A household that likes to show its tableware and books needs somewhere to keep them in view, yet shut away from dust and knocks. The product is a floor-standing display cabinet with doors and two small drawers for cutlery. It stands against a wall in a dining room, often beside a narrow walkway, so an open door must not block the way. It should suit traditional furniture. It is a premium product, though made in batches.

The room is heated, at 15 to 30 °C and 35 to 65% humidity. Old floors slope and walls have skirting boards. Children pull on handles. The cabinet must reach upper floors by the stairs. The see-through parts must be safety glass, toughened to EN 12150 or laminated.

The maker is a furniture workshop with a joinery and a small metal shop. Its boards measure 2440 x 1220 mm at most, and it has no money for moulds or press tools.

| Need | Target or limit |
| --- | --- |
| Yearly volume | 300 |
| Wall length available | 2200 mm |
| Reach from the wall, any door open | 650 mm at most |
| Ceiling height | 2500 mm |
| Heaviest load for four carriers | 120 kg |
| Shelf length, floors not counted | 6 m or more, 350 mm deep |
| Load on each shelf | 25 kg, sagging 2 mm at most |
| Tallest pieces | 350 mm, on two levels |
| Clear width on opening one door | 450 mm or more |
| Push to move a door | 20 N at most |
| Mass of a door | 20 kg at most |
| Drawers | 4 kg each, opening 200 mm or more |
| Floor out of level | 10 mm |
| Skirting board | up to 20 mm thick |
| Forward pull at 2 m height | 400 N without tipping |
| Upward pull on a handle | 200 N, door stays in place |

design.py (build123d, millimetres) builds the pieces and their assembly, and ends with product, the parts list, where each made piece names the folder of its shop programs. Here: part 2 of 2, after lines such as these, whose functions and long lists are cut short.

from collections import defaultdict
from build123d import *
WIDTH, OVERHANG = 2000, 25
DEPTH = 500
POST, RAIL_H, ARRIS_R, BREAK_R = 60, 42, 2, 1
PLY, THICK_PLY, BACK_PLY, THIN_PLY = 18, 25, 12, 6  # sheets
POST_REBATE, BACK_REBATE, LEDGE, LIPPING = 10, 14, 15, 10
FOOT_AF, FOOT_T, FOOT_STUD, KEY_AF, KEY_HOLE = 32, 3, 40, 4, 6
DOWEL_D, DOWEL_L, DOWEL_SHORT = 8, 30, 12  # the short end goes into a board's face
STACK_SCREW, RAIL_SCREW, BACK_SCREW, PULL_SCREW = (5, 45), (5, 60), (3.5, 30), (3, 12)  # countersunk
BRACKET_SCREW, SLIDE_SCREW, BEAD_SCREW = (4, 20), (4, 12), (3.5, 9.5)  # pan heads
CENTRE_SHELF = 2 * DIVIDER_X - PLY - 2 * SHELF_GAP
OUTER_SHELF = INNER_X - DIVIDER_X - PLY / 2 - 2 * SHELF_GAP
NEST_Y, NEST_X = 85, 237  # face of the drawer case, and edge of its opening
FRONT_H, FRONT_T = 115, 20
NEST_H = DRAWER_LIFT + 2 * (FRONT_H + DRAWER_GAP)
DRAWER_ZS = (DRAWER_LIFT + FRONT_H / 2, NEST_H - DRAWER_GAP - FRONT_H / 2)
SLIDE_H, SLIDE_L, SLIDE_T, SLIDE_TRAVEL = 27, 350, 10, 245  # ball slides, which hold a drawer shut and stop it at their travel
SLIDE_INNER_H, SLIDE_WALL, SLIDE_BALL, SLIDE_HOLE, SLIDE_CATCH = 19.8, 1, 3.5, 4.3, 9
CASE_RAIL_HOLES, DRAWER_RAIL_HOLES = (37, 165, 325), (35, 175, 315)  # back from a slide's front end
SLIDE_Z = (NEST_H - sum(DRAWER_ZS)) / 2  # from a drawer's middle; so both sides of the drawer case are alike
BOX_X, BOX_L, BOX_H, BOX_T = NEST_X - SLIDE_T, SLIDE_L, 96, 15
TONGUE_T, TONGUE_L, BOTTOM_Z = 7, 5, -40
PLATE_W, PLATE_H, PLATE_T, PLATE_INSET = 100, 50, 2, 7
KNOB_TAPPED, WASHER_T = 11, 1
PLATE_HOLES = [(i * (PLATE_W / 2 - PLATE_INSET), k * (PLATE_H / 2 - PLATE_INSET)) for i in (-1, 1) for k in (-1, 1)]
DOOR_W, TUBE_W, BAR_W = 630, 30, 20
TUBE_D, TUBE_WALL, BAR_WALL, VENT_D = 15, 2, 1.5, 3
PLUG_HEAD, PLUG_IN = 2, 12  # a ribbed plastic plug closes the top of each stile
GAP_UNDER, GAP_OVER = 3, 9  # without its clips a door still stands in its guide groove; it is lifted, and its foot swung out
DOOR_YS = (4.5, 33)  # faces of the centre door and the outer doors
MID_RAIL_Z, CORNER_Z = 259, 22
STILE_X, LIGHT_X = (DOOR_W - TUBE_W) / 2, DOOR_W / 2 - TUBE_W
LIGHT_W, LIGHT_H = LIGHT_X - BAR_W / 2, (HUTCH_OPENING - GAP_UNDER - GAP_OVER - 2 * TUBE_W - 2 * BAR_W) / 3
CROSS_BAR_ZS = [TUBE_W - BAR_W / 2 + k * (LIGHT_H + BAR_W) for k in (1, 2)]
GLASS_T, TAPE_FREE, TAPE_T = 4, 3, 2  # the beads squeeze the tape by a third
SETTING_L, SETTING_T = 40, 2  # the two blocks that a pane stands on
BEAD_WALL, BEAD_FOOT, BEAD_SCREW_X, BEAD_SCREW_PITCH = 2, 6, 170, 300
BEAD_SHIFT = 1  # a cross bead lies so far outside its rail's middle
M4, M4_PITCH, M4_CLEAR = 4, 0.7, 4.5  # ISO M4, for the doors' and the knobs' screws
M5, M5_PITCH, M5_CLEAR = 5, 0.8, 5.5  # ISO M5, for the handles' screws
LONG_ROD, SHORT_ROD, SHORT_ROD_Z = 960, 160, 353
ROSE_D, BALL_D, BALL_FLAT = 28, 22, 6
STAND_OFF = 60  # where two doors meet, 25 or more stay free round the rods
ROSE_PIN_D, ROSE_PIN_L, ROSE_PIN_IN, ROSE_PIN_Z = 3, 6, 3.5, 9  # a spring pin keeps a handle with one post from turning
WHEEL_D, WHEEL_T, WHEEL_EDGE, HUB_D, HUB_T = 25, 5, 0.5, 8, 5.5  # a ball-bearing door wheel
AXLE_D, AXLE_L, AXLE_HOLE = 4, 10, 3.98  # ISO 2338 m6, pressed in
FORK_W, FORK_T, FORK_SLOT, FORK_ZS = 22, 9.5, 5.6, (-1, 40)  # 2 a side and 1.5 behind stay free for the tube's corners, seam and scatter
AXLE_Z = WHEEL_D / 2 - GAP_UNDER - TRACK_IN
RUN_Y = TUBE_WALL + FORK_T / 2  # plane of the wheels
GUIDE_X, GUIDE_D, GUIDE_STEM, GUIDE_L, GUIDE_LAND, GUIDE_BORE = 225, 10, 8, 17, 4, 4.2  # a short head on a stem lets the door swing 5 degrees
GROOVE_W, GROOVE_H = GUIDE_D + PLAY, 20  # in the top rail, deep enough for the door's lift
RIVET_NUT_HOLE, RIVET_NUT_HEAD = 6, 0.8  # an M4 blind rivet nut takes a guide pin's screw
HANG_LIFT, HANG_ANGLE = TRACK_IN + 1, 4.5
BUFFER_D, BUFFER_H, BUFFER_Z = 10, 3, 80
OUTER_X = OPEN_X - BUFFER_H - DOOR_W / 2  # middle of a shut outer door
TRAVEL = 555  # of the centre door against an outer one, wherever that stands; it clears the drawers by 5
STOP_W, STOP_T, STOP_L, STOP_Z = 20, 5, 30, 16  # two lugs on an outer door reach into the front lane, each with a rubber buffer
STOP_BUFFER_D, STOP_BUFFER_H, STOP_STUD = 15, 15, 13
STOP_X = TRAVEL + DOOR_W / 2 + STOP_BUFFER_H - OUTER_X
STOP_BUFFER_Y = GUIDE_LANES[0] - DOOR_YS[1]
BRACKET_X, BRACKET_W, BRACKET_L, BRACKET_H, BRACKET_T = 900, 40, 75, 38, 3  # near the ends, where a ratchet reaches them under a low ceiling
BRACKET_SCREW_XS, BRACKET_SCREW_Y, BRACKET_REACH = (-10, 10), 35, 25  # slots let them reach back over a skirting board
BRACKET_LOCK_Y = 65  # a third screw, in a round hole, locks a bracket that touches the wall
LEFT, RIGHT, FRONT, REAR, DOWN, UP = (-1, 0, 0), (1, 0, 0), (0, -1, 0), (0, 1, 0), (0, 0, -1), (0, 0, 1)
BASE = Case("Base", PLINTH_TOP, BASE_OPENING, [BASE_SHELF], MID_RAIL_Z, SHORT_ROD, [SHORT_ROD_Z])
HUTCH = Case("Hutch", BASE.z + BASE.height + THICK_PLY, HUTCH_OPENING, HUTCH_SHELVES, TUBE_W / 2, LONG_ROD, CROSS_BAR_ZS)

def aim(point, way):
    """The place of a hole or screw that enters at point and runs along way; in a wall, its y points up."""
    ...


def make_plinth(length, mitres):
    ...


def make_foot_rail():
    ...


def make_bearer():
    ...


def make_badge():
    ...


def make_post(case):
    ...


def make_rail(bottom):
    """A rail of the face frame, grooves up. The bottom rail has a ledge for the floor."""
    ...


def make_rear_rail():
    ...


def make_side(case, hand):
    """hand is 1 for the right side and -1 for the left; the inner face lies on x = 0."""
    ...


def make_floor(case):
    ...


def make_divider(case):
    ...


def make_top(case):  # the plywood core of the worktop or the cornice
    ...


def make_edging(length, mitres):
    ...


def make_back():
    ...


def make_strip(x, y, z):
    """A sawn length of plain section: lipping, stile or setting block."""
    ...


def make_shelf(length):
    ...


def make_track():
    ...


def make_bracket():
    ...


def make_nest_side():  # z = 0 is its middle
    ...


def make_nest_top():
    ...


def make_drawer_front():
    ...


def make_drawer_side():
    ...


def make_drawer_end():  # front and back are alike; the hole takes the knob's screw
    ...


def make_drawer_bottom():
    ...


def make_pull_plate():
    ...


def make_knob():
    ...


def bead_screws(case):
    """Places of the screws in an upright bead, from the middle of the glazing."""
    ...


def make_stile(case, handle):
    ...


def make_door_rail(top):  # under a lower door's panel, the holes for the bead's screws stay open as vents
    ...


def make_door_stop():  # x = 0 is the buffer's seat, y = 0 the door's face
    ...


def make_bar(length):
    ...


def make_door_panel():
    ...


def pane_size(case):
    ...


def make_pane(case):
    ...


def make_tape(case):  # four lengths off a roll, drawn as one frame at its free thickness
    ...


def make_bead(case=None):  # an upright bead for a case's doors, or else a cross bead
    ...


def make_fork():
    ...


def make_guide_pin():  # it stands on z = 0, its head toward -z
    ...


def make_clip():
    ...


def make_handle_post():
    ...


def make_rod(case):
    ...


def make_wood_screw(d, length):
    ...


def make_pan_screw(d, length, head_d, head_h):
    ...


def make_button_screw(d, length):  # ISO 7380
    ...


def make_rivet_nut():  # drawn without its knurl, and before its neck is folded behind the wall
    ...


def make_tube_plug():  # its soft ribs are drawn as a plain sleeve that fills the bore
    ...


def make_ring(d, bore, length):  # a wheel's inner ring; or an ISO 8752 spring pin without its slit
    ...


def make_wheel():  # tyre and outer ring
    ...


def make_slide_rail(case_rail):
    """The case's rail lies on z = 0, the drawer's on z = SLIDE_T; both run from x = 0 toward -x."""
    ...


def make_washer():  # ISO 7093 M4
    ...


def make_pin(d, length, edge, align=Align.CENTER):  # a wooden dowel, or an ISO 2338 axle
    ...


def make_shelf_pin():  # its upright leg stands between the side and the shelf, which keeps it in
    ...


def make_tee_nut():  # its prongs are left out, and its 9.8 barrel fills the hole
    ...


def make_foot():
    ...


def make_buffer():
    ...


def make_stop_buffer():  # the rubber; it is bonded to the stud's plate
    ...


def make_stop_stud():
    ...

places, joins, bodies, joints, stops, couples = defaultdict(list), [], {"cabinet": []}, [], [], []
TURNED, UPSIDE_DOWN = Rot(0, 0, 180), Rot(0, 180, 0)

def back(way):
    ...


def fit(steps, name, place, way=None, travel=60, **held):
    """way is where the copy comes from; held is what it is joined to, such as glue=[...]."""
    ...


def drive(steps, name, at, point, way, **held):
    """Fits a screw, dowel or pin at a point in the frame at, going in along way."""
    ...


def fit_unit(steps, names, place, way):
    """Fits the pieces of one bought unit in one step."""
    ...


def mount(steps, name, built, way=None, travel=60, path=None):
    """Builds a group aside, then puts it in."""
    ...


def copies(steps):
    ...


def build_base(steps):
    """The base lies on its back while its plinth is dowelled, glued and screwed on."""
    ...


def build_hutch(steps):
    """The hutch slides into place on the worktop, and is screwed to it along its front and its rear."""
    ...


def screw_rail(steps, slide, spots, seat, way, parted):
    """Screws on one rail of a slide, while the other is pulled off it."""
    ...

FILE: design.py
def build_drawer(steps, name, z):
    at, built, slides, rails = Pos(0, NEST_Y, HUTCH.z + RAIL_H + z), [], [], []
    box = at * Pos(0, FRONT_T + BOX_L / 2, 0)
    bottom = fit(built, "Drawer bottom", box * Pos(0, 0, BOTTOM_Z))
    ends = [fit(built, "Drawer end", box * turn * Pos(0, BOX_L / 2 - BOX_T, 0), way, glue=[bottom]) for turn, way in ((TURNED, FRONT), (Rot(), REAR))]
    for turn, way in ((TURNED, LEFT), (Rot(), RIGHT)):
        fit(built, "Drawer side", box * turn * Pos(BOX_X - BOX_T, 0, 0), way, glue=ends)
        slides.append(at * Plane((way[0] * NEST_X, FRONT_T, SLIDE_Z), FRONT, back(way)).location)
        rails.append(fit_unit(built, ("Slide case rail", "Slide drawer rail"), slides[-1], way))
        screw_rail(built, slides[-1], DRAWER_RAIL_HOLES, SLIDE_T - SLIDE_WALL, UP, rails[-1][:1])
    front = fit(built, "Drawer front", at, FRONT, glue=ends[:1])
    fit(built, "Pull plate", at * Rot(90, 0, 0), FRONT)
    for x, height in PLATE_HOLES:
        drive(built, "Pull screw", at, (x, -PLATE_T, height), REAR)
    drive(built, "Knob washer", at, (0, FRONT_T + BOX_T, 0), FRONT)
    drive(built, "Knob screw", at, (0, FRONT_T + BOX_T + WASHER_T, 0), FRONT)
    drive(built, "Knob", at, (0, -PLATE_T, 0), REAR)
    mount(steps, name, built, FRONT, DEPTH)
    bodies[name] = [c for c in copies(built) if not c.startswith("Slide case rail")]
    for slide in slides:
        screw_rail(steps, slide, CASE_RAIL_HOLES, SLIDE_WALL, DOWN, bodies[name])
    joints.append({"name": name, "type": "slide", "on": "cabinet", "moves": name, "at": at.position, "axis": FRONT, "range": [0, SLIDE_TRAVEL],
                   "after": {"hutch centre door": TRAVEL}})
    stops.extend([{"joint": name, "at": 0, "between": [front, rails[0][0]]}, {"joint": name, "at": SLIDE_TRAVEL, "between": rails[0]}])


def weld_frame(steps, case, at, handles):
    """MIG-welds a door's frame in a jig. Returns the two stiles, and the rails under and over the pane."""
    rails = [fit(steps, "Door rail", at * Pos(0, 0, case.sill))]
    sill, low = rails[0], case.sill + TUBE_W / 2
    upright = fit(steps, f"{case.name} upright bar", at * Pos(0, 0, low), UP, weld=rails)
    rails.append(fit(steps, "Door top rail", at * Pos(0, 0, case.door_h - TUBE_W / 2), UP, weld=[upright]))
    stiles = [fit(steps, f"{case.name} {'handle' if hand in handles else 'plain'} stile", at * Pos(hand * STILE_X, 0, 0), (hand, 0, 0), weld=rails)
              for hand in (-1, 1)]
    if case is HUTCH:
        for hand, stile in zip((-1, 1), stiles):
            for z in CROSS_BAR_ZS:
                fit(steps, "Cross bar", at * Pos(hand * BAR_W / 2, 0, z) * Rot(0, hand * 90, 0), FRONT, weld=[upright, stile])
    else:
        foot = fit(steps, "Door rail", at * Pos(0, 0, TUBE_W / 2), DOWN, weld=stiles)
        fit(steps, "Door panel", at * Pos(0, TUBE_D, (TUBE_W / 2 + MID_RAIL_Z) / 2) * Rot(-90, 0, 0), REAR, weld=[foot, sill, *stiles])
    return stiles, rails


def fit_handle(steps, case, at):
    """at is the foot of the stile. The bead keeps a loosened screw in its hole."""
    built = []
    rod = fit(built, f"{case.name} handle", at * Pos(0, -STAND_OFF, sum(case.posts) / len(case.posts)))
    for z, way in zip(case.posts, (DOWN, UP)):
        post = fit(built, "Handle post", at * Pos(0, 0, z) * Rot(90, 0, 0), way, case.rod / 2 + BALL_D, solder=[rod])
    if case is BASE:
        drive(built, "Handle pin", at, (0, ROSE_PIN_L / 2 - ROSE_PIN_IN, SHORT_ROD_Z + ROSE_PIN_Z), FRONT, press=[post])
    mount(steps, "brazed " + rod, built, FRONT)
    for z in case.posts:
        drive(steps, "Handle screw", at, (0, TUBE_WALL, z), FRONT)


def fit_bead(steps, name, at, screws):
    bead = fit(steps, name, at, REAR)
    for z in screws:
        drive(steps, "Bead screw", at, (0, BEAD_WALL, z), FRONT)
    return bead


def glaze(steps, case, at, frame):
    """at is the foot of the frame's rear face. The pane is stood on its blocks in the lower bead, and swung up against the tape."""
    across = (-BEAD_SCREW_X, BEAD_SCREW_X)
    tape = fit(steps, f"{case.name} tape", at * Pos(0, 0, case.pane_z), REAR, glue=frame)
    bead = fit_bead(steps, "Cross bead", at * Pos(0, 0, case.sill - BEAD_SHIFT) * Rot(0, -90, 0), across)
    for x in across:
        fit(steps, "Setting block", at * Pos(x, TAPE_T + GLASS_T / 2, case.pane_z - SETTING_T / 2), UP, 20, glue=[bead])
        steps[-1] = {"put": steps[-1]["put"], "path": [[0, 0, 20], [0, 60, 0]]}
    pane = fit([], f"{case.name} pane", at * Pos(0, TAPE_T, case.pane_z), glue=[tape])
    lip = at * Pos(0, TAPE_T + GLASS_T, case.sill + TUBE_W / 2 - BEAD_SHIFT)
    steps.append({"put": [pane], "turn": {"at": lip.position, "axis": RIGHT, "angle": -2}, "path": [[0, 0, 20], [0, 100, 0]]})
    fit_bead(steps, "Cross bead", at * Pos(0, 0, case.door_h - TUBE_W / 2 + BEAD_SHIFT) * Rot(0, 90, 0), across)
    for hand in (-1, 1):
        fit_bead(steps, f"{case.name} bead", at * Pos(hand * STILE_X, 0, case.glazed_z) * Rot(0, 90 + 90 * hand, 0), bead_screws(case))


def fit_roller(steps, at):
    """at is the foot of the stile. Returns the wheel and its centre."""
    built, hub = [], at * aim((0, RUN_Y, AXLE_Z), REAR)
    fork = fit(built, "Roller fork", at * Pos(0, RUN_Y, 0))
    wheel, _ = fit_unit(built, ("Wheel", "Inner ring"), hub, DOWN)
    fit(built, "Axle", hub * Pos(0, 0, FORK_T / 2 - AXLE_L), REAR, press=[fork])
    mount(steps, "roller of " + fork, built, DOWN)
    return wheel, hub.position


def build_door(steps, case, side):
    """side is -1, 0 or 1 for the left, centre or right door. Returns its name, its stiles and its stops' buffers."""
    name = f"{case.name.lower()} {('centre', 'right', 'left')[side]} door"
    at, built, handles = Pos(side * OUTER_X, DOOR_YS[abs(side)], case.z + RAIL_H + GAP_UNDER), [], [side] if side else [-1, 1]
    stiles, rails = weld_frame(built, case, at, handles)
    lugs = [at * Pos(side * STOP_X, 0, z) * Rot(0, 90 - 90 * side, 0) for z in (STOP_Z, case.door_h - STOP_Z) if side]
    for lug in lugs:
        fit(built, "Door stop", lug, FRONT, weld=[stiles[side > 0]])
    wheels, guides, inward = [], [], (-side, 0, 0)
    for hand, stile in zip((-1, 1), stiles):
        wheels.append(fit_roller(built, at * Pos(hand * STILE_X, 0, 0)))
        fit(built, "Stile plug", at * Pos(hand * STILE_X, TUBE_D / 2, case.door_h - PLUG_HEAD), UP, press=[stile])
        for z in (CORNER_Z, case.door_h - CORNER_Z):
            drive(built, "Corner bolt", at, (hand * STILE_X, 0, z), REAR)
        if hand in handles:
            fit_handle(built, case, at * Pos(hand * STILE_X, 0, 0))
        seat = at * Pos(hand * GUIDE_X, TUBE_D / 2, case.door_h + RIVET_NUT_HEAD)
        drive(built, "Rivet nut", seat, (0, 0, -RIVET_NUT_HEAD), DOWN, crimp=rails[1:])  # set with a rivet tool
        guides.append((fit(built, "Guide pin", seat * UPSIDE_DOWN, UP), seat))
        drive(built, "Guide screw", seat, (0, 0, GUIDE_L), DOWN)
    glaze(built, case, at * Pos(0, TUBE_D, 0), stiles + rails)
    buffers = [fit_unit(built, ("Stop buffer", "Stop buffer stud"), lug * aim((0, STOP_BUFFER_Y, 0), LEFT), inward)[0] for lug in lugs]
    if side:  # with the centre door out of the way, the outer doors meet each other
        fit(built, "Buffer", at * aim((-side * DOOR_W / 2, TUBE_D / 2, case.door_h / 2 + side * BUFFER_Z), inward), inward, glue=[stiles[side < 0]])
    heads = at * Pos(0, TUBE_D / 2, case.door_h + GUIDE_L - GUIDE_LAND)
    mount(steps, name, built, path=[[0, 0, HANG_LIFT - GROOVE_H], [0, -150, 0]])
    steps[-1]["turn"] = {"at": heads.position, "axis": RIGHT, "angle": -HANG_ANGLE}
    clips = [fit(steps, "Anti-jump clip", seat * Rot(0, 0, -90), FRONT, 80, snap=[pin]) for pin, seat in guides]
    bodies[name] = [c for c in copies(built) if not c.startswith("Wheel")] + clips
    reach = sorted((0, -side * TRAVEL)) if side else [-TRAVEL, TRAVEL]
    joints.append({"name": name, "type": "slide", "on": "cabinet", "moves": name, "at": (at * Pos(0, RUN_Y, 0)).position, "axis": RIGHT, "range": reach})
    for wheel, centre in wheels:
        body = wheel.lower()
        bodies[body] = [wheel]
        joints.append({"name": body, "type": "hinge", "on": name, "moves": body, "at": centre, "axis": REAR})
        couples.append({"follows": body, "drive": name, "between": [wheel, case.tracks[abs(side)]], "friction": True})
    return name, stiles, buffers


def hang_doors(steps, case):
    outer = [build_door(steps, case, side) for side in (-1, 1)]
    centre, centre_stiles, _ = build_door(steps, case, 0)
    for k, side in enumerate((-1, 1)):
        name, stiles, buffers = outer[k]
        stops.extend([{"joint": name, "at": 0, "between": [stiles[k], case.buffers[2 * k]]},
                      {"joint": name, "at": -side * TRAVEL, "between": [buffers[0], centre_stiles[k]]},
                      {"joint": centre, "at": side * TRAVEL, "between": [centre_stiles[k], buffers[0]]}])

def build_cabinet():
    steps = []
    build_base(steps)
    build_hutch(steps)
    brackets = [Pos(hand * BRACKET_X, DEPTH, HUTCH.z + HUTCH.height + THICK_PLY) for hand in (-1, 1)]
    for at in brackets:
        fit(steps, "Wall bracket", at, UP)
        for x in BRACKET_SCREW_XS:
            drive(steps, "Bracket screw", at, (x, -BRACKET_SCREW_Y, BRACKET_T), DOWN)
    build_drawer(steps, "lower drawer", DRAWER_ZS[0])
    build_drawer(steps, "upper drawer", DRAWER_ZS[1])
    hang_doors(steps, BASE)
    hang_doors(steps, HUTCH)
    for at in brackets:  # once the cabinet is level and its brackets are fixed to the wall
        drive(steps, "Bracket screw", at, (0, -BRACKET_LOCK_Y, BRACKET_T), DOWN)
    return steps


def placed(name, piece):
    return [place * piece for place in places[name]]


if __name__ == "__main__":
    order = build_cabinet()
    assembly = Compound(children=[
        *placed("Plinth front", make_plinth(WIDTH, (1, 1))),  # Plinth front
        *placed("Plinth left", make_plinth(DEPTH + OVERHANG, (0, 1))),  # Plinth left
        *placed("Plinth right", make_plinth(DEPTH + OVERHANG, (1, 0))),  # Plinth right
        *placed("Foot rail", make_foot_rail()),  # Foot rail
        *placed("Bearer", make_bearer()),  # Bearer
        *placed("Badge", make_badge()),  # Badge
        *placed("Base post", make_post(BASE)),  # Base post
        *placed("Hutch post", make_post(HUTCH)),  # Hutch post
        *placed("Bottom rail", make_rail(bottom=True)),  # Bottom rail
        *placed("Top rail", make_rail(bottom=False)),  # Top rail
        *placed("Rear rail", make_rear_rail()),  # Rear rail
        *placed("Base side left", make_side(BASE, -1)),  # Base side left
        *placed("Base side right", make_side(BASE, 1)),  # Base side right
        *placed("Hutch side left", make_side(HUTCH, -1)),  # Hutch side left
        *placed("Hutch side right", make_side(HUTCH, 1)),  # Hutch side right
        *placed("Base floor", make_floor(BASE)),  # Base floor
        *placed("Hutch floor", make_floor(HUTCH)),  # Hutch floor
        *placed("Base divider", make_divider(BASE)),  # Base divider
        *placed("Hutch divider", make_divider(HUTCH)),  # Hutch divider
        *placed("Base divider lipping", make_strip(PLY, LIPPING, BASE.divider_h)),  # Base divider lipping

        *placed("Hutch divider lipping", make_strip(PLY, LIPPING, HUTCH.divider_h)),  # Hutch divider lipping
        *placed("Base top", make_top(BASE)),  # Base top
        *placed("Hutch top", make_top(HUTCH)),  # Hutch top
        *placed("Front edging", make_edging(WIDTH, (1, 1))),  # Front edging
        *placed("Side edging", make_edging(DEPTH + OVERHANG, (1, 0))),  # Side edging
        *placed("Back", make_back()),  # Back
        *placed("Outer shelf", make_shelf(OUTER_SHELF)),  # Outer shelf
        *placed("Centre shelf", make_shelf(CENTRE_SHELF)),  # Centre shelf
        *placed("Outer lipping", make_strip(OUTER_SHELF, LIPPING, THICK_PLY)),  # Outer lipping
        *placed("Centre lipping", make_strip(CENTRE_SHELF, LIPPING, THICK_PLY)),  # Centre lipping
        *placed("Track", make_track()),  # Track
        *placed("Wall bracket", make_bracket()),  # Wall bracket
        *placed("Drawer case top", make_nest_top()),  # Drawer case top
        *placed("Drawer case side", make_nest_side()),  # Drawer case side
        *placed("Drawer case stile", make_strip(CENTRE_SHELF / 2 - NEST_X, FRONT_T, NEST_H)),  # Drawer case stile
        *placed("Drawer front", make_drawer_front()),  # Drawer front
        *placed("Drawer side", make_drawer_side()),  # Drawer side
        *placed("Drawer end", make_drawer_end()),  # Drawer end
        *placed("Drawer bottom", make_drawer_bottom()),  # Drawer bottom
        *placed("Pull plate", make_pull_plate()),  # Pull plate
        *placed("Knob", make_knob()),  # Knob
        *placed("Base handle stile", make_stile(BASE, handle=True)),  # Base handle stile
        *placed("Base plain stile", make_stile(BASE, handle=False)),  # Base plain stile
        *placed("Hutch handle stile", make_stile(HUTCH, handle=True)),  # Hutch handle stile
        *placed("Hutch plain stile", make_stile(HUTCH, handle=False)),  # Hutch plain stile
        *placed("Door rail", make_door_rail(top=False)),  # Door rail
        *placed("Door top rail", make_door_rail(top=True)),  # Door top rail
        *placed("Base upright bar", make_bar(BASE.glazed_h)),  # Base upright bar
        *placed("Hutch upright bar", make_bar(HUTCH.glazed_h)),  # Hutch upright bar
        *placed("Cross bar", make_bar(LIGHT_W)),  # Cross bar
        *placed("Door panel", make_door_panel()),  # Door panel
        *placed("Base bead", make_bead(BASE)),  # Base bead
        *placed("Hutch bead", make_bead(HUTCH)),  # Hutch bead
        *placed("Cross bead", make_bead()),  # Cross bead
        *placed("Roller fork", make_fork()),  # Roller fork
        *placed("Door stop", make_door_stop()),  # Door stop
        *placed("Guide pin", make_guide_pin()),  # Guide pin
        *placed("Anti-jump clip", make_clip()),  # Anti-jump clip
        *placed("Handle post", make_handle_post()),  # Handle post
        *placed("Base handle", make_rod(BASE)),  # Base handle
        *placed("Hutch handle", make_rod(HUTCH)),  # Hutch handle
        *placed("Base pane", make_pane(BASE)),  # Base pane
        *placed("Hutch pane", make_pane(HUTCH)),  # Hutch pane
        *placed("Base tape", make_tape(BASE)),  # Base tape
        *placed("Hutch tape", make_tape(HUTCH)),  # Hutch tape
        *placed("Setting block", make_strip(SETTING_L, GLASS_T, SETTING_T)),  # Setting block
        *placed("Dowel", make_pin(DOWEL_D, DOWEL_L, 1)),  # Dowel
        *placed("Tee nut", make_tee_nut()),  # Tee nut
        *placed("Levelling foot", make_foot()),  # Levelling foot
        *placed("Shelf pin", make_shelf_pin()),  # Shelf pin
        *placed("Buffer", make_buffer()),  # Buffer
        *placed("Stop buffer", make_stop_buffer()),  # Stop buffer
        *placed("Stop buffer stud", make_stop_stud()),  # Stop buffer stud
        *placed("Stile plug", make_tube_plug()),  # Stile plug
        *placed("Wheel", make_wheel()),  # Wheel
        *placed("Inner ring", make_ring(HUB_D, AXLE_D, HUB_T)),  # Inner ring
        *placed("Axle", make_pin(AXLE_D, AXLE_L, 0.4, Align.MIN)),  # Axle
        *placed("Handle pin", make_ring(ROSE_PIN_D, 1.8, ROSE_PIN_L)),  # Handle pin
        *placed("Slide case rail", make_slide_rail(case_rail=True)),  # Slide case rail
        *placed("Slide drawer rail", make_slide_rail(case_rail=False)),  # Slide drawer rail
        *placed("Stack screw", make_wood_screw(*STACK_SCREW)),  # Stack screw
        *placed("Back screw", make_wood_screw(*BACK_SCREW)),  # Back screw
        *placed("Rail screw", make_wood_screw(*RAIL_SCREW)),  # Rail screw
        *placed("Pull screw", make_wood_screw(*PULL_SCREW)),  # Pull screw
        *placed("Bracket screw", make_pan_screw(*BRACKET_SCREW, 8, 2.8)),  # Bracket screw
        *placed("Slide screw", make_pan_screw(*SLIDE_SCREW, 7.5, 1.8)),  # Slide screw
        *placed("Bead screw", make_pan_screw(*BEAD_SCREW, 6.6, 2.9)),  # Bead screw
        *placed("Corner bolt", make_button_screw(M4, 10)),  # Corner bolt
        *placed("Guide screw", make_button_screw(M4, 30)),  # Guide screw
        *placed("Handle screw", make_button_screw(M5, 16)),  # Handle screw
        *placed("Knob screw", make_button_screw(M4, 45)),  # Knob screw
        *placed("Knob washer", make_washer()),  # Knob washer
        *placed("Rivet nut", make_rivet_nut()),  # Rivet nut
    ])

    OAK, BLACK, BRONZE = "#5e4730 oak", "#17181a paint", "#4d3f2e paint"
    made = {
        ("oak", OAK): "Plinth front, Plinth left, Plinth right, Foot rail, Bearer, Base post, Hutch post, Bottom rail, Top rail, Rear rail, "
                      "Front edging, Side edging, Base divider lipping, Hutch divider lipping, Outer lipping, Centre lipping, Drawer case stile, "
                      "Drawer front, Drawer side, Drawer end",
        ("plywood", OAK): "Base side left, Base side right, Hutch side left, Hutch side right, Base floor, Hutch floor, Base divider, Hutch divider, "
                          "Base top, Hutch top, Outer shelf, Centre shelf, Drawer case top, Drawer case side, Drawer bottom",
        ("plywood", "#1f170c paint"): "Back",
        ("mild steel S235", BLACK): "Base handle stile, Base plain stile, Hutch handle stile, Hutch plain stile, Door rail, Door top rail, "
                                    "Base upright bar, Hutch upright bar, Cross bar, Door stop",
        ("steel DC01", BLACK): "Door panel",
        ("mild steel S235", BRONZE): "Handle post",
        ("structural steel S355", BRONZE): "Base handle, Hutch handle",
        ("mild steel S235", "zinc steel"): "Wall bracket",
        ("PVC", "black plastic"): "Base bead, Hutch bead, Cross bead",
        ("aluminium 6063-T6", "#6b5a44 anodised aluminium"): "Track",
        ("aluminium 6061-T6", "aluminium"): "Roller fork",
        ("acetal (POM)", "white plastic"): "Guide pin",
        ("acetal (POM)", "black plastic"): "Anti-jump clip",
        ("brass C360", BRONZE): "Knob",
        ("brass C260", BRONZE): "Pull plate",
        ("stainless steel 304", "stainless steel"): "Badge",
    }
    pieces = {name: {"folder": name.lower().replace(" ", "_").replace("-", "_"), "material": material, "finish": finish}
              for (material, finish), names in made.items() for name in names.split(", ")}
    for name, (d, length) in {"Stack": STACK_SCREW, "Rail": RAIL_SCREW, "Back": BACK_SCREW, "Pull": PULL_SCREW}.items():
        pieces[f"{name} screw"] = {"bought": f"WOOD {d}x{length}"}
    pieces["Pull screw"]["finish"], pieces["Rail screw"]["finish"] = "brass", "blackened steel"
    for name, head, (d, length) in (("Bracket", "pan", BRACKET_SCREW), ("Slide", "low pan", SLIDE_SCREW)):
        pieces[f"{name} screw"] = {"bought": f"wood screw {d} x {length}, {head} head, cross recess", "material": "zinc steel", "finish": "zinc steel",
                                   "grams": 0.6 + length / 20, "threads": [{"male": True, "d": d, "pitch": -1.8, "from": [0, 0, 0], "to": [0, 0, -length]}]}
    for name, grams in (("Slide case rail", 104), ("Slide drawer rail", 78)):
        pieces[name] = {"bought": f"partial-extension ball slide {SLIDE_H} x {SLIDE_L}, opens {SLIDE_TRAVEL}, with hold-in detent, 12 kg",
                        "material": "zinc steel", "finish": "zinc steel", "grams": grams}
    WHEEL = f"sliding-door wheel {WHEEL_D} x {WHEEL_T}, nylon tyre on a ball bearing, bore {AXLE_D}, 20 kg"
    STOP_BUFFER = f"rubber foot with stud {STOP_BUFFER_D} x {STOP_BUFFER_H}, M4 x {STOP_STUD}, 9 kg"
    for case in (BASE, HUTCH):
        w, h = pane_size(case)
        pieces[f"{case.name} pane"] = {"bought": f"toughened glass {w:g} x {h:g} x {GLASS_T}",
                                       "material": "glass", "finish": "clear", "grams": w * h * GLASS_T / 400}
        pieces[f"{case.name} tape"] = {"bought": f"soft double-sided foam glazing tape, {TAPE_FREE} thick, for a {case.name.lower()} door",
                                       "material": "foam", "finish": "black rubber"}

    product = {
        "name": "Display cabinet with sliding glazed doors",
        "yearly": 300,
        "pieces": pieces | {
            "Dowel": {"bought": "wood dowel 8 x 30, beech, plain", "material": "beech", "finish": "beech", "grams": 1},
            "Tee nut": {"bought": "tee nut M8 x 11, four prongs, steel", "material": "mild steel", "finish": "zinc steel", "grams": 6.1,
                        "threads": [{"male": False, "d": 8, "pitch": 1.25, "from": [0, 0, -9.5], "to": [0, 0, 1.5]}]},
            "Levelling foot": {"bought": "adjustable furniture glide M8 x 40, hexagon base 32, 4 mm socket in the stud, 250 kg",
                               "material": "zinc steel", "finish": "black plastic", "grams": 35,
                               "threads": [{"male": True, "d": 8, "pitch": 1.25, "from": [0, 0, FOOT_T], "to": [0, 0, FOOT_T + FOOT_STUD]}]},
            "Rivet nut": {"bought": "blind rivet nut M4, flat head, sheet 0.5-3, steel", "material": "zinc steel", "finish": "zinc steel", "grams": 1.1,
                          "threads": [{"male": False, "d": M4, "pitch": M4_PITCH, "from": [0, 0, -5.5], "to": [0, 0, -10]}]},
            "Knob washer": {"bought": "large or penny washer ISO7093 M4, 12 x 1, zinc steel", "material": "mild steel", "finish": "zinc steel", "grams": 0.77},
            "Shelf pin": {"bought": "steel angle shelf support, 5 mm push-in pin, 15 kg", "material": "mild steel", "finish": "nickel", "grams": 4.7},
            "Buffer": {"bought": "FOOT 10x3"},
            "Stop buffer": {"bought": STOP_BUFFER, "material": "rubber", "finish": "black rubber", "grams": 2.43},
            "Stop buffer stud": {"bought": STOP_BUFFER, "material": "zinc steel", "finish": "blackened steel", "grams": 2.64,
                                 "threads": [{"male": True, "d": M4, "pitch": M4_PITCH, "from": [0, 0, 0], "to": [0, 0, STOP_STUD]}]},
            "Setting block": {"bought": f"self-adhesive glazing setting block {SETTING_L} x {GLASS_T} x {SETTING_T}, PVC",
                              "material": "PVC", "finish": "black plastic", "grams": 0.4},
            "Stile plug": {"bought": f"ribbed tube end plug for tube {TUBE_W} x {TUBE_D} x 1-2, flat head {PLUG_HEAD}",
                           "material": "polyethylene", "finish": "black plastic", "grams": 2},
            "Wheel": {"bought": WHEEL, "material": "PA6", "finish": "black plastic", "grams": 4.5},
            "Inner ring": {"bought": WHEEL, "material": "bearing steel", "finish": "steel", "grams": 1.5},
            "Axle": {"bought": f"ISO2338 {AXLE_D}x{AXLE_L}"},
            "Handle pin": {"bought": f"slotted spring pin ISO 8752 {ROSE_PIN_D} x {ROSE_PIN_L}", "material": "spring steel", "finish": "blackened steel", "grams": 0.2},
            "Bead screw": {"bought": "TAPPING {}x{}".format(*BEAD_SCREW), "finish": "blackened steel"},
            "Corner bolt": {"bought": "ISO7380 M4x10", "finish": "blackened steel"},
            "Guide screw": {"bought": "ISO7380 M4x30"},
            "Handle screw": {"bought": "ISO7380 M5x16", "finish": "blackened steel"},
            "Knob screw": {"bought": "ISO7380 M4x45"},
        },
        "bodies": bodies, "joins": joins, "joints": joints, "stops": stops, "couples": couples, "order": order,
        "carries": [{"on": [f"{name}-{k + 1}"], "newtons": newtons}
                    for name, newtons in (("Outer shelf", 300), ("Centre shelf", 300), ("Drawer bottom", 50)) for k in range(len(places[name]))],
        "spec": {"size": [WIDTH, None, HUTCH.z + HUTCH.height + THICK_PLY + BRACKET_H]},
        "show": [{"move": {"hutch centre door": TRAVEL, "base left door": TRAVEL}, "seconds": 1.5},
                 {"move": {"upper drawer": 150, "lower drawer": SLIDE_TRAVEL}, "seconds": 1},
                 {"move": {"upper drawer": 0, "lower drawer": 0, "base left door": 0}, "seconds": 1},
                 {"move": {"hutch centre door": 0, "base centre door": -TRAVEL}, "seconds": 1.3},
                 {"move": {"hutch right door": -TRAVEL, "base centre door": 0}, "seconds": 1.3}],
    }
